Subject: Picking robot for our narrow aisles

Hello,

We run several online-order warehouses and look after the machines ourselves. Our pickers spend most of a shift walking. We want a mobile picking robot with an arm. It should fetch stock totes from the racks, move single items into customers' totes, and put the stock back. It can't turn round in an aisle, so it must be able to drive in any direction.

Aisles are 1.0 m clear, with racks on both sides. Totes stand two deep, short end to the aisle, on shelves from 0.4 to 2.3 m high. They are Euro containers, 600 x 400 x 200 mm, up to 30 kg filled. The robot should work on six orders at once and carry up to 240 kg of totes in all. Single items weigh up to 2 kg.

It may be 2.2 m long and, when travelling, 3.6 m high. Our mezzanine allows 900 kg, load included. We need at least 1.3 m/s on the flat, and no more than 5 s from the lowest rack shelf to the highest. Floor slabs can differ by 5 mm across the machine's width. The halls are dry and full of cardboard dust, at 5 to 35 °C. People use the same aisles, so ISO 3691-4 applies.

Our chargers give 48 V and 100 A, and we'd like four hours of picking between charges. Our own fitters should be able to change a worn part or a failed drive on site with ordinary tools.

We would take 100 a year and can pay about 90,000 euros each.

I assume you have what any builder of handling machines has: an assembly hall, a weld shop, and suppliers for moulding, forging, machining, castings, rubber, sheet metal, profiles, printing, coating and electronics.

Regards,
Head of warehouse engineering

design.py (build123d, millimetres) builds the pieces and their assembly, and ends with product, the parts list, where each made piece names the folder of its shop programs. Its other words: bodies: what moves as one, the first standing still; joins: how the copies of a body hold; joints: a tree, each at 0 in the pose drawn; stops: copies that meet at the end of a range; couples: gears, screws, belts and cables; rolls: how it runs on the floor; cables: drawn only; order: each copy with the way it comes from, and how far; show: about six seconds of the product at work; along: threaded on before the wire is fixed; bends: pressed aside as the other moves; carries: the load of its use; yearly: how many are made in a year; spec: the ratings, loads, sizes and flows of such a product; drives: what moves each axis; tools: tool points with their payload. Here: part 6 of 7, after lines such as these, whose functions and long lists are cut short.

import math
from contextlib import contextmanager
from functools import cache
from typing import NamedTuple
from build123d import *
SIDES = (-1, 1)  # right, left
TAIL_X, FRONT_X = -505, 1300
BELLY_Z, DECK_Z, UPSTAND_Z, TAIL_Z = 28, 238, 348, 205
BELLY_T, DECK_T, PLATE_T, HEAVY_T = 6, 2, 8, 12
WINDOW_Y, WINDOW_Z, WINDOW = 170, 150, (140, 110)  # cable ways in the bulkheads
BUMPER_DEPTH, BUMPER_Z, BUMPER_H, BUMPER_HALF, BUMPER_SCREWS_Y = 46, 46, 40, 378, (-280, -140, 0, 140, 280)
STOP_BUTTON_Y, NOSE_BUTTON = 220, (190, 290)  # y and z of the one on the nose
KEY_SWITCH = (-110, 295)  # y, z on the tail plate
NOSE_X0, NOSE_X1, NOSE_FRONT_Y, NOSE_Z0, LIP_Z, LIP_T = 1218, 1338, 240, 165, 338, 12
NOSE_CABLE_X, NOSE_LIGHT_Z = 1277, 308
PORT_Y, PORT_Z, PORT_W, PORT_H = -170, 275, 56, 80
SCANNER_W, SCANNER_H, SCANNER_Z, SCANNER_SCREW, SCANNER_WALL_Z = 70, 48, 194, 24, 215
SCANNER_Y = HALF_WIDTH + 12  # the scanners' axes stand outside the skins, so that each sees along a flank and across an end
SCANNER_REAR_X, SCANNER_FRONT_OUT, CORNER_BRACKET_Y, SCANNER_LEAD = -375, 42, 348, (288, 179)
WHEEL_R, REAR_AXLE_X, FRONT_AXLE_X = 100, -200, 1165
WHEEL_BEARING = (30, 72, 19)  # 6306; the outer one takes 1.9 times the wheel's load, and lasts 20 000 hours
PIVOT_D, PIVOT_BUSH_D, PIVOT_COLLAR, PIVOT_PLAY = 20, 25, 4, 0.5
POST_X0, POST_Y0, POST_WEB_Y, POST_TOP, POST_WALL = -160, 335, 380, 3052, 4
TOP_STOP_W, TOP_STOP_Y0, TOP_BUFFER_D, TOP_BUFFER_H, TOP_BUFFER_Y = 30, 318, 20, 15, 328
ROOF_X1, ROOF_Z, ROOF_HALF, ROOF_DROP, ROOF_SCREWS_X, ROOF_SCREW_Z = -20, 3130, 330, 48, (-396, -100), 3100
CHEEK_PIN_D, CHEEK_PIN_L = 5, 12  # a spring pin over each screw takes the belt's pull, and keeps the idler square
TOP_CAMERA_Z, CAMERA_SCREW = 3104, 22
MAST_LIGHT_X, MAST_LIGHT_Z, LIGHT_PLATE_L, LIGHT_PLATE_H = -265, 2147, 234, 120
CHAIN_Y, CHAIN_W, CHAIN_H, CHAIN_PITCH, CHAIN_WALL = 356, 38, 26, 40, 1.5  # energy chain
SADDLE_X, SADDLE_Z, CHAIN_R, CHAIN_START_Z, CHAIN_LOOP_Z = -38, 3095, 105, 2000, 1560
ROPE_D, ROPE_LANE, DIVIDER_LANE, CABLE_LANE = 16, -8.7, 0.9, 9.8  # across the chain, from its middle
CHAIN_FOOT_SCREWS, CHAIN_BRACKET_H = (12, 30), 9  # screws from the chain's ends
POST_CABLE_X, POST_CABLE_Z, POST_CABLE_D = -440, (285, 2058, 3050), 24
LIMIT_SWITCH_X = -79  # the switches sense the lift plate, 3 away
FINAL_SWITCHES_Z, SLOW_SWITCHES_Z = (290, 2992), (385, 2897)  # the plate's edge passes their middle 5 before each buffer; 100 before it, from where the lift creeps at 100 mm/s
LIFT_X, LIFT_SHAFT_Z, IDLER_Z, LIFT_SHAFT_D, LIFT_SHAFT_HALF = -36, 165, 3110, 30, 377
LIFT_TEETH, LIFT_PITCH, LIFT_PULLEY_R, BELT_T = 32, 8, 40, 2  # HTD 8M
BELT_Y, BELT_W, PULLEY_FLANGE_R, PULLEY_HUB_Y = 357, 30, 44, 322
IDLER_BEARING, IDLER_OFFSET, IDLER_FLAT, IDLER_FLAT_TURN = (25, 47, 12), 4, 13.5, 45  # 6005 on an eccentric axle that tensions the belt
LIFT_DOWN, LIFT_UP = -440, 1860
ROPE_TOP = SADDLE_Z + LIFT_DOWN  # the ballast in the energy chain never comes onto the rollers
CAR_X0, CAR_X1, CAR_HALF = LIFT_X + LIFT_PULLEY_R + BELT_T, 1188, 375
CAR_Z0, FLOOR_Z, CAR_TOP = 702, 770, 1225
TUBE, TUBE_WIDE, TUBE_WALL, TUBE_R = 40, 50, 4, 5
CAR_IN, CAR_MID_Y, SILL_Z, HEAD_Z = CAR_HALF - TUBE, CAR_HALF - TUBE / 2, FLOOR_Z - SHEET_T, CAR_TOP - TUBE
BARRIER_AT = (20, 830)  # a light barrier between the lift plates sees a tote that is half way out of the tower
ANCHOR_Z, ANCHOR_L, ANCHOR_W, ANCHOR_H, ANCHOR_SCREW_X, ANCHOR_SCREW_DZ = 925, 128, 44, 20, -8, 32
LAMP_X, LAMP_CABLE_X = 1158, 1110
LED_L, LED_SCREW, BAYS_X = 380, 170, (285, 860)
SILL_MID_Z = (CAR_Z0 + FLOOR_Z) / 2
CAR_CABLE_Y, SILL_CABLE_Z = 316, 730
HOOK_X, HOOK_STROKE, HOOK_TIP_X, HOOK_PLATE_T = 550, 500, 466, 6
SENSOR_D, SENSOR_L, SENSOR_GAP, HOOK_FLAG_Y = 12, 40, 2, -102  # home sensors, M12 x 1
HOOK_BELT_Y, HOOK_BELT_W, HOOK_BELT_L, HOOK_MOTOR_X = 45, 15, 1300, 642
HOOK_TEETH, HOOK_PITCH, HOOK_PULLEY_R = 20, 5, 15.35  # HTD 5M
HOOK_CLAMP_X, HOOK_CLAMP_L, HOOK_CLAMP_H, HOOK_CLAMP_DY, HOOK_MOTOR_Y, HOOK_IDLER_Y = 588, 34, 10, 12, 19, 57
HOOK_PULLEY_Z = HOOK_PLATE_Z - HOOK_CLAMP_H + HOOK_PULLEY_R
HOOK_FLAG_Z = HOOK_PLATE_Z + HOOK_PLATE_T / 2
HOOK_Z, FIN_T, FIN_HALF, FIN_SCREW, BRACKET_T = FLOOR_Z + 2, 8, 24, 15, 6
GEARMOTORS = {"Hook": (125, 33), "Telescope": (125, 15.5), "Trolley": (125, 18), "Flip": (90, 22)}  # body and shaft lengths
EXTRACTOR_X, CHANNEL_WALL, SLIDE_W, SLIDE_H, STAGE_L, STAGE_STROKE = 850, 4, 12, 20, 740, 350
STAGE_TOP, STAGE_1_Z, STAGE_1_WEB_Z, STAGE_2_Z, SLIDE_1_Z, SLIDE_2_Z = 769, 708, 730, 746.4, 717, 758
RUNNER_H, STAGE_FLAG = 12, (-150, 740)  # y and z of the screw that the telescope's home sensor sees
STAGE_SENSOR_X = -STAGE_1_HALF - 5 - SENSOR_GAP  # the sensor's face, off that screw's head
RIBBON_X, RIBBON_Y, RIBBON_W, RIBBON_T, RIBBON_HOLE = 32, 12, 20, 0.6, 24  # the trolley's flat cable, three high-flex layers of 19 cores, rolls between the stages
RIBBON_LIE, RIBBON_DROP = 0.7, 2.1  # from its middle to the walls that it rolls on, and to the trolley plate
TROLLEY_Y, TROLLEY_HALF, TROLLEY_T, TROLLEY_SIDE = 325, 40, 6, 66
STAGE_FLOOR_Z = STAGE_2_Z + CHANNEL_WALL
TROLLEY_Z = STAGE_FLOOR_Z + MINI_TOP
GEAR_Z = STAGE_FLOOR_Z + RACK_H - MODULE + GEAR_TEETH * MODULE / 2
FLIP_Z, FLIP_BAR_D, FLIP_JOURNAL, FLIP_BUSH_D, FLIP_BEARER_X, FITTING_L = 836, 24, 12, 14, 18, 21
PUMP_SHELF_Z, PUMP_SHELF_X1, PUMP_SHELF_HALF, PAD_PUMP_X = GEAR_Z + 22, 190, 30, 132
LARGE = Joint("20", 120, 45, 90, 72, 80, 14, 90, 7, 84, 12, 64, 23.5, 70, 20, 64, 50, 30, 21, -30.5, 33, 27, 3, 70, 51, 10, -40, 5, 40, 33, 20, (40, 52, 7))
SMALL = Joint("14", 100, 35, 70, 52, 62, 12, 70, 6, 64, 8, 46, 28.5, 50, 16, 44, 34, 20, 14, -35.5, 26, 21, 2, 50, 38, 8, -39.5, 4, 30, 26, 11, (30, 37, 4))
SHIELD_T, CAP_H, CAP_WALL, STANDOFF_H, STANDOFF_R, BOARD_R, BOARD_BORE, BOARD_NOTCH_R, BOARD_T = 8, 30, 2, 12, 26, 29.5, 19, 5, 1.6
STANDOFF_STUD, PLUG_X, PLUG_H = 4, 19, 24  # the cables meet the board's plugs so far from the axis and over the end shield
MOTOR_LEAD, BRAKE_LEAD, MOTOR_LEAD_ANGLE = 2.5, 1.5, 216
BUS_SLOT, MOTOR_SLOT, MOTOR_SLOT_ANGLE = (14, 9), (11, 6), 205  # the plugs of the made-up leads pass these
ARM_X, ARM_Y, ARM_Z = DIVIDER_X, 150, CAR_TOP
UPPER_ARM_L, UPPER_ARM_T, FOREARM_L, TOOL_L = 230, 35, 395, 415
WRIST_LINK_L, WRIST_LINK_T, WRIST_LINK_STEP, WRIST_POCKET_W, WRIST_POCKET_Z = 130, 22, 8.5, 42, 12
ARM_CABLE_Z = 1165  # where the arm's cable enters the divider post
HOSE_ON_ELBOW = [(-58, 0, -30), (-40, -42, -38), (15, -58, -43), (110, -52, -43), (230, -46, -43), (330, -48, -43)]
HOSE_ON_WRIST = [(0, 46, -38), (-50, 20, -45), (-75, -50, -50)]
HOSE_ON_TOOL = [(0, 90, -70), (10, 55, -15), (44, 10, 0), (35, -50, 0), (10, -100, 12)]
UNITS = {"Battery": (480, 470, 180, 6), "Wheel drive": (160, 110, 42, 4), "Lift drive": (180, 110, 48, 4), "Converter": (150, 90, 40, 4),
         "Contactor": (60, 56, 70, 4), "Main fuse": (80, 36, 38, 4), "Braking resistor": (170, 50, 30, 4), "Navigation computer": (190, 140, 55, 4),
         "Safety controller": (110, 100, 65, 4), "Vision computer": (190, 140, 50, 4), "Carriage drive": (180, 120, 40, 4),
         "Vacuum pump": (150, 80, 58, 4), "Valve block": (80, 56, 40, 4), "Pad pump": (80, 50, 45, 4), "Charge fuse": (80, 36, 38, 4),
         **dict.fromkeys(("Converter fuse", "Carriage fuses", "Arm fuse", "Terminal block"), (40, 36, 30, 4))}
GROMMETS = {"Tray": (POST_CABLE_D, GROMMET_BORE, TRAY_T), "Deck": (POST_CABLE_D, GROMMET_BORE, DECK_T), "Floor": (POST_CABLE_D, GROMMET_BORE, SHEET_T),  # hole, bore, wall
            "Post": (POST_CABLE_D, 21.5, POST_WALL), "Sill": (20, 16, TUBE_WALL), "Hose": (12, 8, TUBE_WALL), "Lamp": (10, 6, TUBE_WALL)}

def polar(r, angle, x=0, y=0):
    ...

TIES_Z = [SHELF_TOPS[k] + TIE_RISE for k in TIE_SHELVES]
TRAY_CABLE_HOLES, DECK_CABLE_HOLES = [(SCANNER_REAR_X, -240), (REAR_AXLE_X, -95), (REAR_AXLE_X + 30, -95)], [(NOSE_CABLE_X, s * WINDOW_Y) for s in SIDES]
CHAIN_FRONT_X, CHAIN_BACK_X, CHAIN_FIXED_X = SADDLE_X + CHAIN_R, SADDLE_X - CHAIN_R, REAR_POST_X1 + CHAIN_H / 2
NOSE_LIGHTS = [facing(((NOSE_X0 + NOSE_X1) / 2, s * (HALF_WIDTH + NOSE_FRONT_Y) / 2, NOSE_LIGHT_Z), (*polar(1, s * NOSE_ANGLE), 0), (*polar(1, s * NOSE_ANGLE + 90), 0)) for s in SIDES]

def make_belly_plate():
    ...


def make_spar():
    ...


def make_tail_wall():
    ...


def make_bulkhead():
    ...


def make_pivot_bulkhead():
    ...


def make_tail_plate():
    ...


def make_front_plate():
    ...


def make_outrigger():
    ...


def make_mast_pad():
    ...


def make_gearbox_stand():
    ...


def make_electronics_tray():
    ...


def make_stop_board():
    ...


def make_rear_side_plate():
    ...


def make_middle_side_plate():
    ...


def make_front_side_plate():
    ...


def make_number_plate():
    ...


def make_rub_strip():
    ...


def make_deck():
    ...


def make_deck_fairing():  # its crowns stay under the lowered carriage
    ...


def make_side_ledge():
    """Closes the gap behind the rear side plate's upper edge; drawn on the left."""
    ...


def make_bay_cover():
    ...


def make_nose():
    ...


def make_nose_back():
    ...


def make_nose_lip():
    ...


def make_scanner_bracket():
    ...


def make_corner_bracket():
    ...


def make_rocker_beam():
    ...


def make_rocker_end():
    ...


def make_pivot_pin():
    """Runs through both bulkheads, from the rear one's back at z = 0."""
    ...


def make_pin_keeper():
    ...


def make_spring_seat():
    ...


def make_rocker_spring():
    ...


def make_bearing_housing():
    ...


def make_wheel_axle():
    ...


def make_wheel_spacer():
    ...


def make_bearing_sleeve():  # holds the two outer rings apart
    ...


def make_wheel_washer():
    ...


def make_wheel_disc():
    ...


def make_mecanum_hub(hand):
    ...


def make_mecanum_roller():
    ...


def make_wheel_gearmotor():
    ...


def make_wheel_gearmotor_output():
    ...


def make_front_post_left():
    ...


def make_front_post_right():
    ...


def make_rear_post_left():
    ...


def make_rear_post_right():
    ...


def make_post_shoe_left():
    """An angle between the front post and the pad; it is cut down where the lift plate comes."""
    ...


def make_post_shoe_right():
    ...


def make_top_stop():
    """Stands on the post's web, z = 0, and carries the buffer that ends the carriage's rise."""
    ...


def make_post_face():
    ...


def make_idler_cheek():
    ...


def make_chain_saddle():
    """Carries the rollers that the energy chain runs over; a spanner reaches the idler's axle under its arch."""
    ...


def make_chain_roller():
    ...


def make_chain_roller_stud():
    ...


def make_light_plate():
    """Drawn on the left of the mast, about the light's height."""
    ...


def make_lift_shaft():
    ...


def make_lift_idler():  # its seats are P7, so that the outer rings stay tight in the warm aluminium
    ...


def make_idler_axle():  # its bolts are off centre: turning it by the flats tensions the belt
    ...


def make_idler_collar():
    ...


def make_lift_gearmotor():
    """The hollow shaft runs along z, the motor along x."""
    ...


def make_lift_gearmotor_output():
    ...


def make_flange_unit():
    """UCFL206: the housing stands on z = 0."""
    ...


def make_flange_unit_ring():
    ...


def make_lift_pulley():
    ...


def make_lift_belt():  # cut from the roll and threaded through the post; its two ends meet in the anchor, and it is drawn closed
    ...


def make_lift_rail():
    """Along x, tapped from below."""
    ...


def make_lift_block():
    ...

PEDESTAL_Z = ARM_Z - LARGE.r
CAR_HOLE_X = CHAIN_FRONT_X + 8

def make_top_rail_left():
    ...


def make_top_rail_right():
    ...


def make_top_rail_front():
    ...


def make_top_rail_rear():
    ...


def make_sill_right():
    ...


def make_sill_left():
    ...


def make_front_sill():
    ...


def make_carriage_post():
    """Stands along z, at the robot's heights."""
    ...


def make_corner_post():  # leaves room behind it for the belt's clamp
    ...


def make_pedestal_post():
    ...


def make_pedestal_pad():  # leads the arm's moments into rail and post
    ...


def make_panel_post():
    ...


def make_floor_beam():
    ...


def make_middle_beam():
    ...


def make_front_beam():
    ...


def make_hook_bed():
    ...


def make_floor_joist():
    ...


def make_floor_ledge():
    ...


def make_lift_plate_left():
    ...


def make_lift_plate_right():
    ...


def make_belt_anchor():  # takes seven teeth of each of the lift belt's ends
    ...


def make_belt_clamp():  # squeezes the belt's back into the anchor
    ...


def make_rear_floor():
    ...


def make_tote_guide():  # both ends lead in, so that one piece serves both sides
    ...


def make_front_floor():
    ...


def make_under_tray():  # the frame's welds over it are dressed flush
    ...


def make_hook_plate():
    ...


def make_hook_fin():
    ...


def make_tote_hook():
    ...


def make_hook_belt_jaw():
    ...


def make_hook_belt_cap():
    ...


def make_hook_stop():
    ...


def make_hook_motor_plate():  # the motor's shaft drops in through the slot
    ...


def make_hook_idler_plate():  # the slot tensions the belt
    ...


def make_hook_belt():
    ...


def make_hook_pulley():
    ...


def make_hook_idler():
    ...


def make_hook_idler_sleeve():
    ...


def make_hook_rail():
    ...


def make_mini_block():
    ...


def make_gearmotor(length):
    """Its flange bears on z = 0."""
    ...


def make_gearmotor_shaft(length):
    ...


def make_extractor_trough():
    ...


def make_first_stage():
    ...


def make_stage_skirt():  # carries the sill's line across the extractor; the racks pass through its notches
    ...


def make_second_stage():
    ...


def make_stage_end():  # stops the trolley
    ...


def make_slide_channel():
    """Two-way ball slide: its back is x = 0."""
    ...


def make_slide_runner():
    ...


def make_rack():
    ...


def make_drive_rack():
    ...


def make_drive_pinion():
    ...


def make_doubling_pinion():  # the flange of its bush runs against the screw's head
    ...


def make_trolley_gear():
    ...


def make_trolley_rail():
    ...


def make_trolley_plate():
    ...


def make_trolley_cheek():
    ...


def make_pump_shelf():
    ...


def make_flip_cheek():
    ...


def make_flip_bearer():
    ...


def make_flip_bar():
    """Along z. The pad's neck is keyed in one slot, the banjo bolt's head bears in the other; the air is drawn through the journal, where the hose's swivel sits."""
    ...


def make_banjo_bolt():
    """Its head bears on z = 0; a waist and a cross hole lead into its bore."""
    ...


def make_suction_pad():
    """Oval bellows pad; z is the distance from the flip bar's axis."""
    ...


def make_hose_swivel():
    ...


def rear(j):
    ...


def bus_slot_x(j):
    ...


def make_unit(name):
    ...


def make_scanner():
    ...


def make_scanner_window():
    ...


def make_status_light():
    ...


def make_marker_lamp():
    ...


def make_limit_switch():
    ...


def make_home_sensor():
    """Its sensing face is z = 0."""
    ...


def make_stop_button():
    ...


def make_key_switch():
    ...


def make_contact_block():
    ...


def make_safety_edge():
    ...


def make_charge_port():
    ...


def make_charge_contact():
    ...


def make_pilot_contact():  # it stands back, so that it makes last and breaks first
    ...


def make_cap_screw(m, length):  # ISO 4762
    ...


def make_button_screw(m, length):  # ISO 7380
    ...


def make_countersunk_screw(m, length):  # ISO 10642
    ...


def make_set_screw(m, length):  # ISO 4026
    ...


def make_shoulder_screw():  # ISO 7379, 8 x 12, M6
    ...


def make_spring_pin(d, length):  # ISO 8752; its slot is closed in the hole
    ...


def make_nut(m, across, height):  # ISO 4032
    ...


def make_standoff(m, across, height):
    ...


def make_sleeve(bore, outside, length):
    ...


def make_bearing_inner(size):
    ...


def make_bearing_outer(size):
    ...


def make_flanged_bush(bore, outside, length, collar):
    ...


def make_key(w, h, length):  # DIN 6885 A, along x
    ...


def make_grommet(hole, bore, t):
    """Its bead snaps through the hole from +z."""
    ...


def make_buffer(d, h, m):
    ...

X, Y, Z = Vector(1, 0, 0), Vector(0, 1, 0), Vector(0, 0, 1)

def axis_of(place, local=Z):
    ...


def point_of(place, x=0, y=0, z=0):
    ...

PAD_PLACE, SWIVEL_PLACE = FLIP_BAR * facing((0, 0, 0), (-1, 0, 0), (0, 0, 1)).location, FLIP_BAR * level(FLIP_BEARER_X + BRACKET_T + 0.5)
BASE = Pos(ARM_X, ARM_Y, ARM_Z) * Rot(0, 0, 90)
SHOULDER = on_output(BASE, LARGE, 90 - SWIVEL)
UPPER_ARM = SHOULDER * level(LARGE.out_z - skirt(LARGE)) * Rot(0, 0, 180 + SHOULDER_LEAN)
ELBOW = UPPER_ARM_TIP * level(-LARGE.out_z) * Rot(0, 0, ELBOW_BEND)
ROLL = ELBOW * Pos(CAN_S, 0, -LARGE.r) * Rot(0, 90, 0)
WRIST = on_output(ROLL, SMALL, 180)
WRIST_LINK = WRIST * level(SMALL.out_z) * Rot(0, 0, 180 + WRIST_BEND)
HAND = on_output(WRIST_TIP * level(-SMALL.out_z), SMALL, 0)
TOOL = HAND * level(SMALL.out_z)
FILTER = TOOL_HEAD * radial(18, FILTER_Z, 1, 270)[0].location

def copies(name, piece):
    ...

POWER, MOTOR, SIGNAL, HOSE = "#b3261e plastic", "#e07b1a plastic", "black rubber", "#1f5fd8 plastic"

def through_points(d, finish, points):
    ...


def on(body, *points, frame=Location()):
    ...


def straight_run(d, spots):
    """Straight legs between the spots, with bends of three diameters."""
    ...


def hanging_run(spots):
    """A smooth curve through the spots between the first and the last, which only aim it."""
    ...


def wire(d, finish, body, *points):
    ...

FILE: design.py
wire(5, POWER, "chassis", (243, -164, 72), (243, -164, 110), (288, -222, 110), (288, -222, 64))
wire(5, POWER, "chassis", (288, -248, 64), (288, -248, 100), (235, -248, 100), (235, -248, 74))
wire(5, SIGNAL, "chassis", (385, -212, 150), (215, -212, 150), (215, -212, 74))
wire(8, POWER, "chassis", (-305, -180, 256), (-345, -180, 256))
wire(5, POWER, "chassis", (266, -164, 72), (266, -164, 210), (-66, -164, 210), (-66, -164, 295), (-355, -172, 295), (-355, -172, 270))
# charging: through fuse and contactor, which the socket's pilot contact closes
wire(8.5, POWER, "chassis", (865, -205, 150), (900, -205, 150), (960, -250, 150), (960, -250, 72))
wire(8.5, POWER, "chassis", (1010, -250, 72), (1010, -250, 140), (1000, -187, 140), (1000, -187, 104))
for s, finish, start in ((-1, SIGNAL, [(865, PORT_Y - 4.4, 170)]), (1, POWER, [(990, -155, 104), (990, -155, 170), (1060, PORT_Y + 4.4, 170)])):
    y = PORT_Y + 4.4 * s
    wire(8.5, finish, "chassis", *start, (NOSE_CABLE_X, y, 170), (NOSE_CABLE_X, y, PORT_Z + 18 * s + 8), (NOSE_X1 - 32, y, PORT_Z + 18 * s + 8))
wire(3, SIGNAL, "chassis", (1015, -192, 90), (1035, -192, 90), (1035, -195, 195), (1270, -195, 195), (1270, PORT_Y, 215), (1270, PORT_Y, 250), (1270, -150, PORT_Z), (NOSE_X1 - 32, -150, PORT_Z))
wire(3, SIGNAL, "chassis", (-458, KEY_SWITCH[0], 285), (-95, KEY_SWITCH[0], 285), (-95, KEY_SWITCH[0], 195), (-80, -100, 195), (0, -100, 195), (80, -180, 195), (385, -180, 195))
# motors, each with its brake and encoder in one cable
wire(16, MOTOR, "chassis", (112, 150, 82), (112, 150, LIFT_SHAFT_Z), (210, 150, LIFT_SHAFT_Z), (210, 64, LIFT_SHAFT_Z))
for (x, y), way in zip(TRAY_CABLE_HOLES[1:], ([(REAR_AXLE_X, -95, 215), (REAR_AXLE_X, -67, 172), (REAR_AXLE_X, -67, 152)], [(REAR_AXLE_X + 30, -95, 195), (REAR_AXLE_X, 67, 195), (REAR_AXLE_X, 67, 152)])):
    wire(12, MOTOR, "chassis", (x, -145, 275), (x, y, 275), *way)
for s in SIDES:
    spots = on("chassis", (1020, s * 60, 76), (1020, s * 60, 120), (1020, s * 140, 190)) + on("rocker", (FRONT_AXLE_X, s * 140, 190), (FRONT_AXLE_X, s * 67, 190), (FRONT_AXLE_X, s * 67, 152))
    through_points(12, MOTOR, straight_run(12, spots))
# 24 V, stop circuit and bus in the base
wire(6, POWER, "chassis", (100, -220, 55), (-85, -220, 55), (-85, -220, 305), (-85, -45, 305), (-180, -45, 305), (-180, -45, 262))
wire(8, POWER, "chassis", (100, -238, 50), (-112, -238, 50), (-112, 218, 50), (-88, 218, 110), (-88, 218, 270), (-123, 218, 270))  # to the navigation computer
wire(4, SIGNAL, "chassis", (-180, 5, 262), (-180, 5, 290), (-65, 5, 290), (-65, -115, 290), (-65, -115, 92), (72, -115, 92))
wire(4, SIGNAL, "chassis", (-180, -15, 262), (-180, -15, 298), (-57, -15, 298), (-57, -85, 298), (-57, -85, 92), (175, -85, 92), (175, -100, 92))
wire(3, SIGNAL, "chassis", (-270, -45, 262), (-270, -45, 292), (-270, -152, 292), (-270, -152, 282))
wire(3, SIGNAL, "chassis", (-270, -28, 262), (-270, -28, 314), (-57, -28, 314), (-57, 135, 314), (-57, 135, 60), (90, 135, 60))
wire(3, SIGNAL, "chassis", (-270, -12, 262), (-270, -12, 304), (-325, 40, 304), (-325, 168, 304), (-325, 168, 262), (-313, 168, 262))
wire(6, SIGNAL, "chassis", (-345, 5, 290), (-270, 5, 290), (-270, 5, 262))
wire(6, SIGNAL, "chassis", (-360, 90, 280), (-360, 130, 280), (-313, 130, 280))
wire(4, SIGNAL, "chassis", (-300, 100, 268), (-300, -145, 268))
wire(4, SIGNAL, "chassis", (-123, 200, 270), (-75, 200, 270), (-75, 200, 60), (90, 200, 60))
wire(4, SIGNAL, "chassis", (262, 215, 82), (262, 215, 140), (350, 215, 140), (350, 250, 140), (915, 250, 140), (915, 45, 140), (960, 45, 140), (960, 45, 76))
wire(5, SIGNAL, "chassis", (SCANNER_REAR_X, -10, 278), (SCANNER_REAR_X, -240, 278), (SCANNER_REAR_X, -240, 175), (SCANNER_REAR_X, SCANNER_W / 2 - SCANNER_Y, 175))
for s in SIDES:
    wire(4, SIGNAL, "chassis", (-458, s * STOP_BUTTON_Y, TIES_Z[0]), (-440, s * STOP_BUTTON_Y, TIES_Z[0]), (-440, s * 325, TIES_Z[0]), (-453, s * 325, 800), (-453, s * 325, 279), (-453, 40 + 50 * s, 279))


def to_the_nose(k, *points):
    """The k-th cable from the safety controller, over the battery and through the bulkheads."""
    x, y0, y = -70 - 8 * k, 50 + 8 * k, 150 + 8 * k
    wire(5, SIGNAL, "chassis", (-345, y0, 280), (x, y0, 280), (x, y, 280), (x, y, 195), (335, y, 195), (370, y, 225), (900, y, 225), (960, y, 190), *points)


to_the_nose(4, (1150, 182, 190), (1220, 200, 190), (NOSE_CABLE_X, 200, 190), (NOSE_CABLE_X, *SCANNER_LEAD), (1330, *SCANNER_LEAD), (1330, SCANNER_Y - SCANNER_W / 2, SCANNER_LEAD[1]))
to_the_nose(3, (1200, 174, 190), (1240, 181, 190), (1272.5, 181, 190), (1272.5, 174.5, 225), (1272.5, 174.5, 255), (1272.5, *NOSE_BUTTON), (NOSE_X1 - 47, *NOSE_BUTTON))
to_the_nose(0, (NOSE_CABLE_X, 150, 190), (NOSE_CABLE_X, WINDOW_Y, 100), (NOSE_CABLE_X, WINDOW_Y, BUMPER_Z), (FRONT_X, WINDOW_Y, BUMPER_Z))
for s in SIDES:
    wire(2, SIGNAL, "chassis", *((x, y + 1.2 * s, BUMPER_Z) for x, y in ((FRONT_X, WINDOW_Y), (FRONT_X + BUMPER_DEPTH / 2, WINDOW_Y))), (FRONT_X + BUMPER_DEPTH / 2, s * (BUMPER_HALF - 14), BUMPER_Z))
for k, wing in zip((1, 2), NOSE_LIGHTS):
    x, y = NOSE_CABLE_X - 9 + 6 * k, 150 + 8 * k
    to_the_nose(k, (1200, y, 190), (1240, y + 7, 190), (x, y + 7, 190), (x, y + 7, NOSE_LIGHT_Z + 12 * (2 - k)), tuple(wing.origin - wing.z_dir * 35), tuple(wing.origin))
# up the rear posts: through the chains to the carriage, to the mast lights, and to the roof
LOOP_R = (CHAIN_BACK_X - CHAIN_FIXED_X) / 2
CAR_CABLE_X = CAR_HOLE_X + 2.5
for s, d, finish, start, tail in ((-1, 12, POWER, (-385, -180, 262), [(250, -CAR_CABLE_Y, 722), (300, -296, 722), (332, -296, 722)]), (1, 10, SIGNAL, (-313, 180, 262), [(CAR_CABLE_X, 250, 722), (116, 250, 722)])):
    y, foot, mouth = s * CHAIN_Y, POST_CABLE_Z[0] - 5, POST_CABLE_Z[1] + d / 2
    lane, ballast = y - CABLE_LANE, y - ROPE_LANE
    rise = on("chassis", start, (POST_CABLE_X, *start[1:]), (POST_CABLE_X, s * 270, foot), (POST_CABLE_X, y + 2 * s, foot), (POST_CABLE_X, y + 2 * s, mouth), (CHAIN_FIXED_X, y + 2 * s, mouth),
              (CHAIN_FIXED_X, y + 2 * s, CHAIN_START_Z), (CHAIN_FIXED_X, lane, CHAIN_START_Z - 60), (CHAIN_FIXED_X, lane, CHAIN_LOOP_Z))
    loop = [(CHAIN_FIXED_X + LOOP_R, CHAIN_LOOP_Z - LOOP_R, X), (CHAIN_BACK_X, CHAIN_LOOP_Z, Z), (CHAIN_BACK_X, ROPE_TOP, Z)]
    bows = [("chassis", Vector(x, lane, z), way) for x, z, way in loop] + [("chassis", Vector(x, y, z), way) for x, z, way in ((CHAIN_BACK_X, SADDLE_Z, Z), (SADDLE_X, SADDLE_Z + CHAIN_R, X), (CHAIN_FRONT_X, SADDLE_Z, -Z))]
    fall = on("lift", (CHAIN_FRONT_X, y, CAR_TOP), (CHAIN_FRONT_X, y, 1150), (CAR_CABLE_X, s * CAR_CABLE_Y, 1050), (CAR_CABLE_X, s * CAR_CABLE_Y, 722), *tail)
    through_points(d, finish, straight_run(d, rise) + bows + straight_run(d, fall))
    # the chain's falling run from the saddle to the carriage, which takes up the lift's travel
    through_points(CHAIN_H, "#17181a plastic", [("chassis", Vector(CHAIN_FRONT_X, y, SADDLE_Z), -Z), ("lift", Vector(CHAIN_FRONT_X, y, CAR_TOP + CHAIN_BRACKET_H), -Z)])
    # a steel rope in a lane of its own weights the chain's hanging part, at least 1.5 to 1, so that it draws the falling run back over the rollers
    through_points(ROPE_D, "steel", [("chassis", Vector(x, ballast, z), way) for x, z, way in ((CHAIN_FIXED_X, CHAIN_START_Z - 2 * CHAIN_PITCH, -Z), (CHAIN_FIXED_X, CHAIN_LOOP_Z, -Z), *loop)])
    wire(4, "#c9cdd0 plastic", "chassis", (-447, 40 + 50 * s, 289.5), (-447, s * 349, 289.5), (-447, s * 349, 2055), (-330, s * 349, 2055), (MAST_LIGHT_X, s * 349, 2100), (MAST_LIGHT_X, s * 349, MAST_LIGHT_Z),
         (MAST_LIGHT_X, s * POST_WEB_Y, MAST_LIGHT_Z))
for k, tail in enumerate(([(-120, 0, TOP_CAMERA_Z), (ROOF_X1, 0, TOP_CAMERA_Z)], [(ROOF_X1 - 30, 60, TOP_CAMERA_Z + 6), (ROOF_X1 - 30, 0, TOP_CAMERA_Z + 6), (ROOF_X1 - 30, 0, ROOF_Z - 10)])):
    x, y, z, top = POST_CABLE_X + 8, 376 - 5 * k, POST_CABLE_Z[0] - 1 + 5 * k, POST_CABLE_Z[2] + 3 - 5 * k
    wire(3, SIGNAL, "chassis", (-313, 232, z), (x, 232, z), (x, y, z), (x, y, top), (x, 290, top), (x + 20 * k, 240, TOP_CAMERA_Z + 6 * k), *tail)
LIMIT_LEAD_X = LIMIT_SWITCH_X - 12
switches_z = sorted(FINAL_SWITCHES_Z + SLOW_SWITCHES_Z)
for low, high in zip(switches_z, switches_z[1:]):
    wire(3, SIGNAL, "chassis", (LIMIT_LEAD_X, 327, high - 10), (-115, 327, high - 10), (-115, 327, low + 14), (LIMIT_LEAD_X, 327, low + 14))
wire(3, SIGNAL, "chassis", (LIMIT_LEAD_X, 327, 280), (-130, 327, 280), (-160, 318, 280), (-427, 318, 280), (-427, 90, 280))
# on the carriage: the switched 48 V goes to drive and arm, the unswitched to the converter
wire(8, POWER, "lift", (372, -285, 720), (410, -285, 720))
wire(5, POWER, "lift", (360, -272, 722), (360, -233, 722))
wire(4, POWER, "lift", (295, -215, 722), (332, -215, 722))  # 24 V to the flat cable's fuse
wire(6, POWER, "lift", (372, -215, 722), (410, -215, 722))  # the fused 48 V and 24 V, to the flat cable's terminals on the carriage drive
wire(5, POWER, "lift", (340, -278, 732), (340, -278, 760), (280, -262, 760), (280, -262, 742))
wire(6, POWER, "lift", (280, -190, 728), (280, -160, 728), (694, -160, 728), (694, 170, 728), (306, 170, 728))
wire(5, SIGNAL, "lift", (590, -180, 728), (702, -180, 728), (702, 180, 728), (306, 180, 728))  # bus, STO and 24 V for the carriage drive
wire(3, SIGNAL, "lift", (HOOK_X, HOOK_FLAG_Y - SENSOR_GAP - SENSOR_L, HOOK_FLAG_Z), (HOOK_X, -175, HOOK_FLAG_Z))
wire(3, SIGNAL, "lift", (EXTRACTOR_X + STAGE_SENSOR_X - SENSOR_L, *STAGE_FLAG), (575, *STAGE_FLAG), (575, -175, STAGE_FLAG[1]))
for s, tail in ((-1, [(68, -CAR_CABLE_Y, 736), (68, -180, 736), (410, -180, 736)]), (1, [(68, CAR_CABLE_Y, 738), (68, 275, 738), (116, 275, 738)])):
    wire(3, SIGNAL, "lift", (BARRIER_AT[0] + 12, s * CAR_CABLE_Y, BARRIER_AT[1]), (68, s * CAR_CABLE_Y, BARRIER_AT[1]), *tail)
wire(4, SIGNAL, "lift", (306, 235, 728), (344, 235, 728))
wire(4, POWER, "lift", (424, 220, 728), (460, 220, 728))
wire(6, HOSE, "lift", (424, 245, 728), (460, 245, 728))
wire(6, MOTOR, "lift", (590, -205, 737), (620, -205, 737), (660, -205, 750), (700, -205, 750), (700, -90, 750), (HOOK_MOTOR_X + 18, -90, 750))


def under_trough(y):
    return [(700, y, 730), (735, y, 694), (965, y, 694), (1010, y, 736)]


wire(6, MOTOR, "lift", (590, -225, 730), *under_trough(-225), (1060, -225, 736), (1060, -18, 736))
for s, start in ((-1, [(590, -285, 730)]), (1, [(384, 263, 735), (384, 290, 735)])):
    z = SILL_MID_Z
    wire(3, SIGNAL, "lift", *start, *under_trough(s * (287.5 + 2.5 * s)), (LAMP_CABLE_X, s * (287.5 + 2.5 * s), z), (LAMP_CABLE_X, s * 348, z), (LAMP_X, s * 348, z), (LAMP_X, s * (CAR_HALF - 14), z))
LIGHT_Y, LIGHT_Z = CAR_IN - 4, HEAD_Z + TUBE / 2
wire(3, SIGNAL, "lift", (116, 235, 712), (70, 235, 712), (70, 321, 712), (70, 321, 1120), (105, LIGHT_Y, 1160), (105, LIGHT_Y, LIGHT_Z - 13))
wire(3, SIGNAL, "lift", (465, LIGHT_Y, LIGHT_Z - 13), (465, LIGHT_Y, 1115), (680, LIGHT_Y, 1115), (680, LIGHT_Y, LIGHT_Z - 13))
wire(3, SIGNAL, "lift", (95, LIGHT_Y, LIGHT_Z), (60, LIGHT_Y, LIGHT_Z), (60, LED_L / 2, LIGHT_Z))
wire(3, SIGNAL, "lift", (116, 290, 746), (70, 290, 746), (70, 311, 746), (70, 311, 1180), (50, 280, 1180), (50, -300, 1180), (120, -327, LIGHT_Z), (BAYS_X[0] - 45, -327, LIGHT_Z))
wire(3, SIGNAL, "lift", (116, 280, 746), (95, 280, 746), (74, 280, 754), (74, 310, 754), (74, 310, 1174), (54, 280, 1174), (54, -300, 1174), (120, -332, 1187),
     (BAYS_X[1] - 110, -332, 1187), (BAYS_X[1] - 70, -327, LIGHT_Z), (BAYS_X[1] - 45, -327, LIGHT_Z))  # the front bay's camera; it passes under the rear bay's
# The trolley's flat cable (48 V, 24 V, STO and CAN) winds up through trough and stages, in a rolling loop for each stroke; it stays inside the extractor
x, turn, tail = EXTRACTOR_X + RIBBON_X, RIBBON_Y + 5, TROLLEY_Y + TROLLEY_HALF - 3.5
RIBBON_LOOPS = [("first stage", turn - STAGE_STROKE / 2 - 5, CAR_Z0 + CHANNEL_WALL + RIBBON_LIE, STAGE_1_WEB_Z - RIBBON_LIE),  # what draws it, its centre, its two runs
                ("second stage", turn - STAGE_STROKE / 2 - 5, STAGE_1_WEB_Z + CHANNEL_WALL + RIBBON_LIE, STAGE_2_Z - RIBBON_LIE),
                ("trolley", -5, STAGE_FLOOR_Z + RIBBON_LIE, TROLLEY_Z - RIBBON_DROP)]
ribbon, below = [], "lift"
spots = on(below, (590, -255, 730), (700, -255, 730), (735, -255, 700), (x, -255, 700), (x, turn, 700))
for body, y, low, high in RIBBON_LOOPS:
    ribbon += [*straight_run(RIBBON_T, spots + on(below, (x, turn, low), (x, y, low))), (below, Vector(x, y - (high - low) / 2, (low + high) / 2), Z)]
    spots, below = on(body, (x, y, high), (x, tail if body == "trolley" else turn, high)), body
through_points(RIBBON_T, "#c9cdd0 plastic", ribbon + straight_run(RIBBON_T, spots + on("trolley", (x, tail, 784), (1000, tail, 784), (1000, TROLLEY_Y + 16, 784))))
wire(5, MOTOR, "trolley", (1020, TROLLEY_Y + 19, GEAR_Z), (1020, TROLLEY_Y + 44, GEAR_Z), (715, TROLLEY_Y + 44, GEAR_Z), (715, TROLLEY_Y + 44, FLIP_Z), (715, TROLLEY_Y + 19, FLIP_Z))
wire(3, SIGNAL, "trolley", (1030, TROLLEY_Y - 19, GEAR_Z), (1030, TROLLEY_Y - 40, GEAR_Z), (1030, TROLLEY_Y - 40, 845), (1000, TROLLEY_Y - 40, 845), (1000, TROLLEY_Y - 25, 845))
through_points(6, HOSE, straight_run(6, on("flip", (0, 0, FITTING_L), frame=SWIVEL_PLACE) + on("trolley", (EXTRACTOR_X + PAD_PUMP_X - UNITS["Pad pump"][0] / 2, TROLLEY_Y, FLIP_Z))))
# in the arm, from board to board: the CAN pair, and two cores of 1.5 mm2, which lie loose side by side so that they can twist
CORES, CORE_PITCH = ((2.5, "#7a4fa3 plastic"), (2.7, SIGNAL), (2.7, POWER)), 3


def neck_to_board(j, body, place, way=1):
    x, plug = bus_slot_x(j) + 2.5, rear(j) - PLUG_H
    return body, place, [(j.neck, -j.r), (x, -j.r), (x, plug), (PLUG_X, plug)][::way]


def board_to_output(j, body, place, way=1):
    plug = rear(j) - PLUG_H
    return body, place, [(-PLUG_X, plug), (0, plug), (0, -j.r)][::way]


def core_spots(aside, *legs):
    """Each leg is a body, a frame, and points in the frame's x and z; the core keeps to its side from one to the next."""
    spots, before = [], axis_of(legs[0][1], Y)
    for body, frame, points in legs:
        aside, before = aside * math.copysign(1, axis_of(frame, Y).dot(before) + 1e-6), axis_of(frame, Y)
        spots += on(body, *((x, aside, z) for x, z in points), frame=frame)
    return spots


for k, (d, finish) in enumerate(CORES):
    aside, x = CORE_PITCH * (k - 1), ARM_X + 5
    z, y, over = SILL_CABLE_Z + aside, CAR_MID_Y - aside, 745 + 6 * k
    start = [(334 + 12 * k, -215, 732), (334 + 12 * k, -215, over), (334 + 12 * k, -190, over), (600, -190, over), (670, -190, z)] if k else [(590, -190, z)]
    feed = on("lift", *start, (710, -190, z), (710, 316, z), (x, 316, z), (x, y, z), (x, y, ARM_CABLE_Z - aside), (x, 300, ARM_CABLE_Z - aside), (ARM_X - aside, 260, PEDESTAL_Z))
    for spots in (feed + core_spots(aside, neck_to_board(LARGE, "lift", BASE)),
                  core_spots(aside, board_to_output(LARGE, "lift", BASE), neck_to_board(LARGE, "swivel", SHOULDER)),
                  core_spots(aside, board_to_output(LARGE, "swivel", SHOULDER), ("shoulder", UPPER_ARM, [(0, UPPER_ARM_T - 7), (80, UPPER_ARM_T - 7), (150, 7), (UPPER_ARM_L, 7)]), board_to_output(LARGE, "elbow", ELBOW, -1)),
                  core_spots(aside, neck_to_board(LARGE, "elbow", ELBOW, -1), ("elbow", ROLL, [(0, rear(SMALL) - 120), (PLUG_X, rear(SMALL) - 70), (PLUG_X, rear(SMALL) - PLUG_H)])),
                  core_spots(aside, board_to_output(SMALL, "elbow", ROLL), neck_to_board(SMALL, "forearm", WRIST)),
                  core_spots(aside, board_to_output(SMALL, "forearm", WRIST), ("wrist", WRIST_LINK, [(0, WRIST_LINK_T - 2), (WRIST_LINK_L, WRIST_LINK_T - 2)]), neck_to_board(SMALL, "wrist", HAND))):
        through_points(d, finish, straight_run(d, spots))
for j, body, place in ((LARGE, "lift", BASE), (LARGE, "swivel", SHOULDER), (LARGE, "elbow", ELBOW), (SMALL, "elbow", ROLL), (SMALL, "forearm", WRIST), (SMALL, "wrist", HAND)):
    # leads from the winding and from the brake, through the end shield's slots and round the board's rim to their plugs
    ways = ((MOTOR_LEAD, MOTOR, polar(j.body / 2, MOTOR_SLOT_ANGLE + 4), j.stack_z - j.stack - j.winding, polar(BOARD_R - 0.5, MOTOR_LEAD_ANGLE), polar(21, MOTOR_LEAD_ANGLE + 3), 22.2),
            (BRAKE_LEAD, SIGNAL, (j.stator / 2 - 1.1, 2), j.bearing[2] - j.length, (BOARD_R - 3.5, 1), (21, 11), 19))
    for d, finish, hole, start, rim, plug, over in ways:
        through_points(d, finish, straight_run(d, on(body, (*hole, start), (*hole, rear(j) - 1.5), (*rim, rear(j) - 9), (*rim, rear(j) - over), (*plug, rear(j) - over), frame=place)))


def coil(start, end, turns, r):
    """Points of a spiral hose; it is fast to the carriage at its start, and to the upper arm at its end."""
    along, count = Plane(start, z_dir=end - start).location, 4 * turns
    return [(("lift", "swivel", "shoulder")[3 * k // (count + 1)], point_of(along, *polar(r, 90 * k), (end - start).length * k / count)) for k in range(count + 1)]


# The vacuum hose comes out of the top rail, and loops along the outside of the arm. Its spiral holds 1.3 m, for the 0.6 m that swivel and shoulder draw at most
riser = straight_run(6, on("lift", (370, 263, 716), (370, 312, 716), (470, 312, 716), (500, 300, 728), (ARM_X - 4, 300, 728), (ARM_X - 4, CAR_MID_Y, 728), (ARM_X - 4, CAR_MID_Y, 1100), (ARM_X, CAR_MID_Y, HEAD_Z), (ARM_X, CAR_MID_Y, CAR_TOP + 10)))
loops = [riser[-1][:2], *coil(Vector(ARM_X, CAR_MID_Y, CAR_TOP + 55), point_of(UPPER_ARM, 150, 95, 60), 10, 21), *on("elbow", *HOSE_ON_ELBOW, frame=ELBOW),
         *on("forearm", *HOSE_ON_WRIST, frame=WRIST), *on("tool", *HOSE_ON_TOOL, frame=TOOL), *on("tool", (0, 6, 85), (0, 0, 56), (0, 0, 50), frame=FILTER)]
through_points(6, HOSE, riser + hanging_run(loops))
# the steel cords of the toothed belts, from the clamp to the driving pulley
for s in SIDES:
    x, y = LIFT_X + LIFT_PULLEY_R + BELT_T / 2, s * BELT_Y
    through_points(1.2, "steel", [("lift", Vector(x, y, ANCHOR_Z), -Z), ("chassis", Vector(x, y, DECK_Z), -Z), ("lift shaft", Vector(x, y, LIFT_SHAFT_Z), -Z)])

z = HOOK_PULLEY_Z - HOOK_PULLEY_R - BELT_T / 2
through_points(1, "steel", [(body, Vector(x, HOOK_BELT_Y, z), X) for body, x in (("hook", HOOK_CLAMP_X), ("lift", HOOK_MOTOR_X - 20), ("hook shaft", HOOK_MOTOR_X))])


if __name__ == "__main__":
    assembly = Compound(children=[
        *copies("Belly plate", make_belly_plate()),  # Belly plate
        *copies("Spar", make_spar()),  # Spar
        *copies("Tail wall", make_tail_wall()),  # Tail wall
        *copies("Bulkhead", make_bulkhead()),  # Bulkhead
        *copies("Pivot bulkhead", make_pivot_bulkhead()),  # Pivot bulkhead
        *copies("Gearbox stand", make_gearbox_stand()),  # Gearbox stand
        *copies("Front plate", make_front_plate()),  # Front plate
        *copies("Tail plate", make_tail_plate()),  # Tail plate
        *copies("Outrigger", make_outrigger()),  # Outrigger
        *copies("Mast pad", make_mast_pad()),  # Mast pad
        *copies("Spring seat", make_spring_seat()),  # Spring seat
        *copies("Front post right", make_front_post_right()),  # Front post right
        *copies("Lift rail", make_lift_rail()),  # Lift rail
        *copies("Lift block", make_lift_block()),  # Lift block
        *copies("Post face", make_post_face()),  # Post face
        *copies("Button screw M8x25", make_button_screw(8, 25)),  # Button screw M8x25
        *copies("Top stop", make_top_stop()),  # Top stop
        *copies("Top buffer", make_buffer(TOP_BUFFER_D, TOP_BUFFER_H, 6)),  # Top buffer
        *copies("Chain saddle", make_chain_saddle()),  # Chain saddle
        *copies("Button screw M5x12", make_button_screw(5, 12)),  # Button screw M5x12
        *copies("Chain roller stud", make_chain_roller_stud()),  # Chain roller stud
        *copies("Chain roller", make_chain_roller()),  # Chain roller
        *copies("Lift idler", make_lift_idler()),  # Lift idler
        *copies("Idler bearing inner ring", make_bearing_inner(IDLER_BEARING)),  # Idler bearing inner ring
        *copies("Idler bearing outer ring", make_bearing_outer(IDLER_BEARING)),  # Idler bearing outer ring
        *copies("Idler axle", make_idler_axle()),  # Idler axle
        *copies("Idler collar", make_idler_collar()),  # Idler collar
        *copies("Idler cheek", make_idler_cheek()),  # Idler cheek
        *copies("Spring pin", make_spring_pin(CHEEK_PIN_D, CHEEK_PIN_L)),  # Spring pin
        *copies("Button screw M6x12", make_button_screw(6, 12)),  # Button screw M6x12
        *copies("Button screw M8x16", make_button_screw(8, 16)),  # Button screw M8x16
        *copies("Post shoe right", make_post_shoe_right()),  # Post shoe right
        *copies("Rear post right", make_rear_post_right()),  # Rear post right
        *copies("Cap screw M8x35", make_cap_screw(8, 35)),  # Cap screw M8x35
        *copies("Buffer", make_buffer(40, CAR_Z0 + LIFT_DOWN - DECK_Z, 8)),  # Buffer
        *copies("Post grommet", make_grommet(*GROMMETS["Post"])),  # Post grommet
        *copies("Light plate", make_light_plate()),  # Light plate
        *copies("Button screw M4x8", make_button_screw(4, 8)),  # Button screw M4x8
        *copies("Countersunk screw M3x6", make_countersunk_screw(3, 6)),  # Countersunk screw M3x6
        *copies("Status light", make_status_light()),  # Status light
        *copies("Button screw M3x8", make_button_screw(3, 8)),  # Button screw M3x8
        *copies("Front post left", make_front_post_left()),  # Front post left
        *copies("Post shoe left", make_post_shoe_left()),  # Post shoe left
        *copies("Limit switch", make_limit_switch()),  # Limit switch
        *copies("Cap screw M4x18", make_cap_screw(4, 18)),  # Cap screw M4x18
        *copies("Cap screw M4x14", make_cap_screw(4, 14)),  # Cap screw M4x14
        *copies("Rear post left", make_rear_post_left()),  # Rear post left
        *copies("Lift gearmotor", make_lift_gearmotor()),  # Lift gearmotor
        *copies("Lift gearmotor output", make_lift_gearmotor_output()),  # Lift gearmotor output
        *copies("Cap screw M8x20", make_cap_screw(8, 20)),  # Cap screw M8x20
        *copies("Flange unit", make_flange_unit()),  # Flange unit
        *copies("Flange unit ring", make_flange_unit_ring()),  # Flange unit ring
        *copies("Cap screw M12x35", make_cap_screw(12, 35)),  # Cap screw M12x35
        *copies("Washer M12", make_sleeve(13, 24, 2.5)),  # Washer M12
        *copies("Nut M12", make_nut(12, 18, 10.8)),  # Nut M12
        *copies("Lift shaft", make_lift_shaft()),  # Lift shaft
        *copies("Key 8x7x45", make_key(8, 7, 45)),  # Key 8x7x45
        *copies("Set screw M6x8", make_set_screw(6, 8)),  # Set screw M6x8
        *copies("Lift pulley", make_lift_pulley()),  # Lift pulley
        *copies("Rocker beam", make_rocker_beam()),  # Rocker beam
        *copies("Rocker end", make_rocker_end()),  # Rocker end
        *copies("Pivot bush", make_flanged_bush(PIVOT_D, PIVOT_BUSH_D, HEAVY_T, PIVOT_COLLAR)),  # Pivot bush
        *copies("Bearing housing", make_bearing_housing()),  # Bearing housing
        *copies("Wheel bearing inner ring", make_bearing_inner(WHEEL_BEARING)),  # Wheel bearing inner ring
        *copies("Wheel bearing outer ring", make_bearing_outer(WHEEL_BEARING)),  # Wheel bearing outer ring
        *copies("Bearing sleeve", make_bearing_sleeve()),  # Bearing sleeve
        *copies("Wheel axle", make_wheel_axle()),  # Wheel axle
        *copies("Key 6x6x28", make_key(6, 6, 28)),  # Key 6x6x28
        *copies("Wheel gearmotor", make_wheel_gearmotor()),  # Wheel gearmotor
        *copies("Wheel gearmotor output", make_wheel_gearmotor_output()),  # Wheel gearmotor output
        *copies("Button screw M8x70", make_button_screw(8, 70)),  # Button screw M8x70
        *copies("Rocker spring", make_rocker_spring()),  # Rocker spring
        *copies("Pivot pin", make_pivot_pin()),  # Pivot pin
        *copies("Pin keeper", make_pin_keeper()),  # Pin keeper
        *copies("Cap screw M6x12", make_cap_screw(6, 12)),  # Cap screw M6x12
        *copies("Wheel spacer", make_wheel_spacer()),  # Wheel spacer
        *copies("Key 8x7x40", make_key(8, 7, 40)),  # Key 8x7x40
        *copies("Mecanum hub right", make_mecanum_hub(-1)),  # Mecanum hub right
        *copies("Mecanum roller right", make_mecanum_roller()),  # Mecanum roller right
        *copies("Wheel washer", make_wheel_washer()),  # Wheel washer
        *copies("Cap screw M10x25", make_cap_screw(10, 25)),  # Cap screw M10x25
        *copies("Wheel disc", make_wheel_disc()),  # Wheel disc
        *copies("Mecanum hub left", make_mecanum_hub(1)),  # Mecanum hub left
        *copies("Mecanum roller left", make_mecanum_roller()),  # Mecanum roller left
        *copies("Battery", make_unit("Battery")),  # Battery
        *copies("Cap screw M6x10", make_cap_screw(6, 10)),  # Cap screw M6x10
        *copies("Wheel drive", make_unit("Wheel drive")),  # Wheel drive
        *copies("Cap screw M4x8", make_cap_screw(4, 8)),  # Cap screw M4x8
        *copies("Lift drive", make_unit("Lift drive")),  # Lift drive
        *copies("Braking resistor", make_unit("Braking resistor")),  # Braking resistor
        *copies("Converter", make_unit("Converter")),  # Converter
        *copies("Contactor", make_unit("Contactor")),  # Contactor
        *copies("Main fuse", make_unit("Main fuse")),  # Main fuse
        *copies("Converter fuse", make_unit("Converter fuse")),  # Converter fuse
        *copies("Charge fuse", make_unit("Charge fuse")),  # Charge fuse
        *copies("Electronics tray", make_electronics_tray()),  # Electronics tray
        *copies("Button screw M4x12", make_button_screw(4, 12)),  # Button screw M4x12
        *copies("Tray grommet", make_grommet(*GROMMETS["Tray"])),  # Tray grommet
        *copies("Navigation computer", make_unit("Navigation computer")),  # Navigation computer
        *copies("Safety controller", make_unit("Safety controller")),  # Safety controller
        *copies("Carriage fuses", make_unit("Carriage fuses")),  # Carriage fuses
        *copies("Standoff M3x10", make_standoff(3, 5.5, 10)),  # Standoff M3x10
        *copies("Stop board", make_stop_board()),  # Stop board
        *copies("Cap screw M3x6", make_cap_screw(3, 6)),  # Cap screw M3x6
        *copies("Key switch", make_key_switch()),  # Key switch
        *copies("Key switch contacts", make_contact_block()),  # Key switch contacts
        *copies("Scanner bracket", make_scanner_bracket()),  # Scanner bracket
        *copies("Scanner", make_scanner()),  # Scanner
        *copies("Scanner window", make_scanner_window()),  # Scanner window
        *copies("Button screw M5x10", make_button_screw(5, 10)),  # Button screw M5x10
        *copies("Bay cover", make_bay_cover()),  # Bay cover
        *copies("Rear side plate", make_rear_side_plate()),  # Rear side plate
        *copies("Middle side plate", make_middle_side_plate()),  # Middle side plate
        *copies("Front side plate", make_front_side_plate()),  # Front side plate
        *copies("Button screw M6x16", make_button_screw(6, 16)),  # Button screw M6x16
        *copies("Number plate", make_number_plate()),  # Number plate
        *copies("Rub strip", make_rub_strip()),  # Rub strip
        *copies("Side ledge", make_side_ledge()),  # Side ledge
        *copies("Corner bracket", make_corner_bracket()),  # Corner bracket
        *copies("Deck", make_deck()),  # Deck
        *copies("Deck fairing", make_deck_fairing()),  # Deck fairing
        *copies("Deck grommet", make_grommet(*GROMMETS["Deck"])),  # Deck grommet
        *copies("Safety edge", make_safety_edge()),  # Safety edge
        *copies("Cap screw M6x16", make_cap_screw(6, 16)),  # Cap screw M6x16
        *copies("Marker lamp", make_marker_lamp()),  # Marker lamp
        *copies("Nose", make_nose()),  # Nose
        *copies("Nose back", make_nose_back()),  # Nose back
        *copies("Charge port", make_charge_port()),  # Charge port
        *copies("Pilot contact", make_pilot_contact()),  # Pilot contact
        *copies("Charge contact", make_charge_contact()),  # Charge contact
        *copies("Button screw M3x6", make_button_screw(3, 6)),  # Button screw M3x6
        *copies("Stop button", make_stop_button()),  # Stop button
        *copies("Stop button contacts", make_contact_block()),  # Stop button contacts
        *copies("Button screw M4x16", make_button_screw(4, 16)),  # Button screw M4x16
        *copies("Nose lip", make_nose_lip()),  # Nose lip
        *copies("Countersunk screw M3x16", make_countersunk_screw(3, 16)),  # Countersunk screw M3x16
        *copies("Lift belt", make_lift_belt()),  # Lift belt
        *copies("Belt anchor", make_belt_anchor()),  # Belt anchor
        *copies("Belt clamp", make_belt_clamp()),  # Belt clamp
        *copies("Cap screw M4x20", make_cap_screw(4, 20)),  # Cap screw M4x20
        *copies("Extractor trough", make_extractor_trough()),  # Extractor trough
        *copies("Sill right", make_sill_right()),  # Sill right
        *copies("Front sill", make_front_sill()),  # Front sill
        *copies("Sill left", make_sill_left()),  # Sill left
        *copies("Floor beam", make_floor_beam()),  # Floor beam
        *copies("Middle beam", make_middle_beam()),  # Middle beam
        *copies("Front beam", make_front_beam()),  # Front beam
        *copies("Hook bed", make_hook_bed()),  # Hook bed
        *copies("Floor joist", make_floor_joist()),  # Floor joist
        *copies("Hook motor plate", make_hook_motor_plate()),  # Hook motor plate
        *copies("Hook idler plate", make_hook_idler_plate()),  # Hook idler plate
        *copies("Floor ledge", make_floor_ledge()),  # Floor ledge
        *copies("Corner post", make_corner_post()),  # Corner post
        *copies("Carriage post", make_carriage_post()),  # Carriage post
        *copies("Panel post", make_panel_post()),  # Panel post
        *copies("Lift plate right", make_lift_plate_right()),  # Lift plate right
        *copies("Pedestal post", make_pedestal_post()),  # Pedestal post
        *copies("Lift plate left", make_lift_plate_left()),  # Lift plate left
        *copies("Top rail right", make_top_rail_right()),  # Top rail right
        *copies("Top rail left", make_top_rail_left()),  # Top rail left
        *copies("Pedestal pad", make_pedestal_pad()),  # Pedestal pad
        *copies("Top rail rear", make_top_rail_rear()),  # Top rail rear
        *copies("Top rail front", make_top_rail_front()),  # Top rail front
        *copies("Sill grommet", make_grommet(*GROMMETS["Sill"])),  # Sill grommet
        *copies("Hose grommet", make_grommet(*GROMMETS["Hose"])),  # Hose grommet
        *copies("Lamp grommet", make_grommet(*GROMMETS["Lamp"])),  # Lamp grommet
        *copies("Hook rail", make_hook_rail()),  # Hook rail
        *copies("Hook block", make_mini_block()),  # Hook block
        *copies("Cap screw M3x10", make_cap_screw(3, 10)),  # Cap screw M3x10
        *copies("Hook stop", make_hook_stop()),  # Hook stop
        *copies("Hook gearmotor", make_gearmotor(GEARMOTORS["Hook"][0])),  # Hook gearmotor
        *copies("Hook gearmotor shaft", make_gearmotor_shaft(GEARMOTORS["Hook"][1])),  # Hook gearmotor shaft
        *copies("Cap screw M4x10", make_cap_screw(4, 10)),  # Cap screw M4x10
        *copies("Hook pulley", make_hook_pulley()),  # Hook pulley
        *copies("Set screw M4x6", make_set_screw(4, 6)),  # Set screw M4x6
        *copies("Hook idler", make_hook_idler()),  # Hook idler
        *copies("Hook idler sleeve", make_hook_idler_sleeve()),  # Hook idler sleeve
        *copies("Cap screw M5x35", make_cap_screw(5, 35)),  # Cap screw M5x35
        *copies("Nut M5", make_nut(5, 8, 4.7)),  # Nut M5
        *copies("Hook plate", make_hook_plate()),  # Hook plate
        *copies("Hook fin", make_hook_fin()),  # Hook fin
        *copies("Hook belt", make_hook_belt()),  # Hook belt
        *copies("Hook belt jaw", make_hook_belt_jaw()),  # Hook belt jaw
        *copies("Hook belt cap", make_hook_belt_cap()),  # Hook belt cap
        *copies("Cap screw M4x22", make_cap_screw(4, 22)),  # Cap screw M4x22
        *copies("Home sensor", make_home_sensor()),  # Home sensor
        *copies("Rack", make_rack()),  # Rack
        *copies("Countersunk screw M4x10", make_countersunk_screw(4, 10)),  # Countersunk screw M4x10
        *copies("First stage", make_first_stage()),  # First stage
        *copies("Stage skirt", make_stage_skirt()),  # Stage skirt
        *copies("Doubling pinion", make_doubling_pinion()),  # Doubling pinion
        *copies("Shoulder screw", make_shoulder_screw()),  # Shoulder screw
        *copies("Slide channel", make_slide_channel()),  # Slide channel
        *copies("Slide runner", make_slide_runner()),  # Slide runner
        *copies("Second stage", make_second_stage()),  # Second stage
        *copies("Stage end", make_stage_end()),  # Stage end
        *copies("Trolley rail", make_trolley_rail()),  # Trolley rail
        *copies("Trolley block", make_mini_block()),  # Trolley block
        *copies("Cap screw M5x6", make_cap_screw(5, 6)),  # Cap screw M5x6
        *copies("Drive rack", make_drive_rack()),  # Drive rack
        *copies("Telescope gearmotor", make_gearmotor(GEARMOTORS["Telescope"][0])),  # Telescope gearmotor
        *copies("Telescope gearmotor shaft", make_gearmotor_shaft(GEARMOTORS["Telescope"][1])),  # Telescope gearmotor shaft
        *copies("Drive pinion", make_drive_pinion()),  # Drive pinion
        *copies("Under tray", make_under_tray()),  # Under tray
        *copies("Arm fuse", make_unit("Arm fuse")),  # Arm fuse
        *copies("Terminal block", make_unit("Terminal block")),  # Terminal block
        *copies("Carriage drive", make_unit("Carriage drive")),  # Carriage drive
        *copies("Vision computer", make_unit("Vision computer")),  # Vision computer
        *copies("Valve block", make_unit("Valve block")),  # Valve block
        *copies("Vacuum pump", make_unit("Vacuum pump")),  # Vacuum pump
        *copies("Rear floor", make_rear_floor()),  # Rear floor
        *copies("Countersunk screw M4x8", make_countersunk_screw(4, 8)),  # Countersunk screw M4x8
        *copies("Front floor", make_front_floor()),  # Front floor
        *copies("Floor grommet", make_grommet(*GROMMETS["Floor"])),  # Floor grommet
        *copies("Tote guide", make_tote_guide()),  # Tote guide
        *copies("Countersunk screw M4x16", make_countersunk_screw(4, 16)),  # Countersunk screw M4x16
        *copies("Trolley plate", make_trolley_plate()),  # Trolley plate
        *copies("Flip bearer", make_flip_bearer()),  # Flip bearer
        *copies("Trolley cheek", make_trolley_cheek()),  # Trolley cheek
        *copies("Flip cheek", make_flip_cheek()),  # Flip cheek
        *copies("Pump shelf", make_pump_shelf()),  # Pump shelf
        *copies("Flip bush", make_flanged_bush(FLIP_JOURNAL, FLIP_BUSH_D, BRACKET_T, 1)),  # Flip bush
        *copies("Flip bar", make_flip_bar()),  # Flip bar
        *copies("Flip gearmotor", make_gearmotor(GEARMOTORS["Flip"][0])),  # Flip gearmotor
        *copies("Flip gearmotor shaft", make_gearmotor_shaft(GEARMOTORS["Flip"][1])),  # Flip gearmotor shaft
        *copies("Hose swivel", make_hose_swivel()),  # Hose swivel
        *copies("Trolley gear", make_trolley_gear()),  # Trolley gear
        *copies("Trolley gearmotor", make_gearmotor(GEARMOTORS["Trolley"][0])),  # Trolley gearmotor
        *copies("Trolley gearmotor shaft", make_gearmotor_shaft(GEARMOTORS["Trolley"][1])),  # Trolley gearmotor shaft
        *copies("Pad pump", make_unit("Pad pump")),  # Pad pump
        *copies("Suction pad", make_suction_pad()),  # Suction pad
        *copies("Banjo bolt", make_banjo_bolt()),  # Banjo bolt
        *copies("Tote hook", make_tote_hook()),  # Tote hook
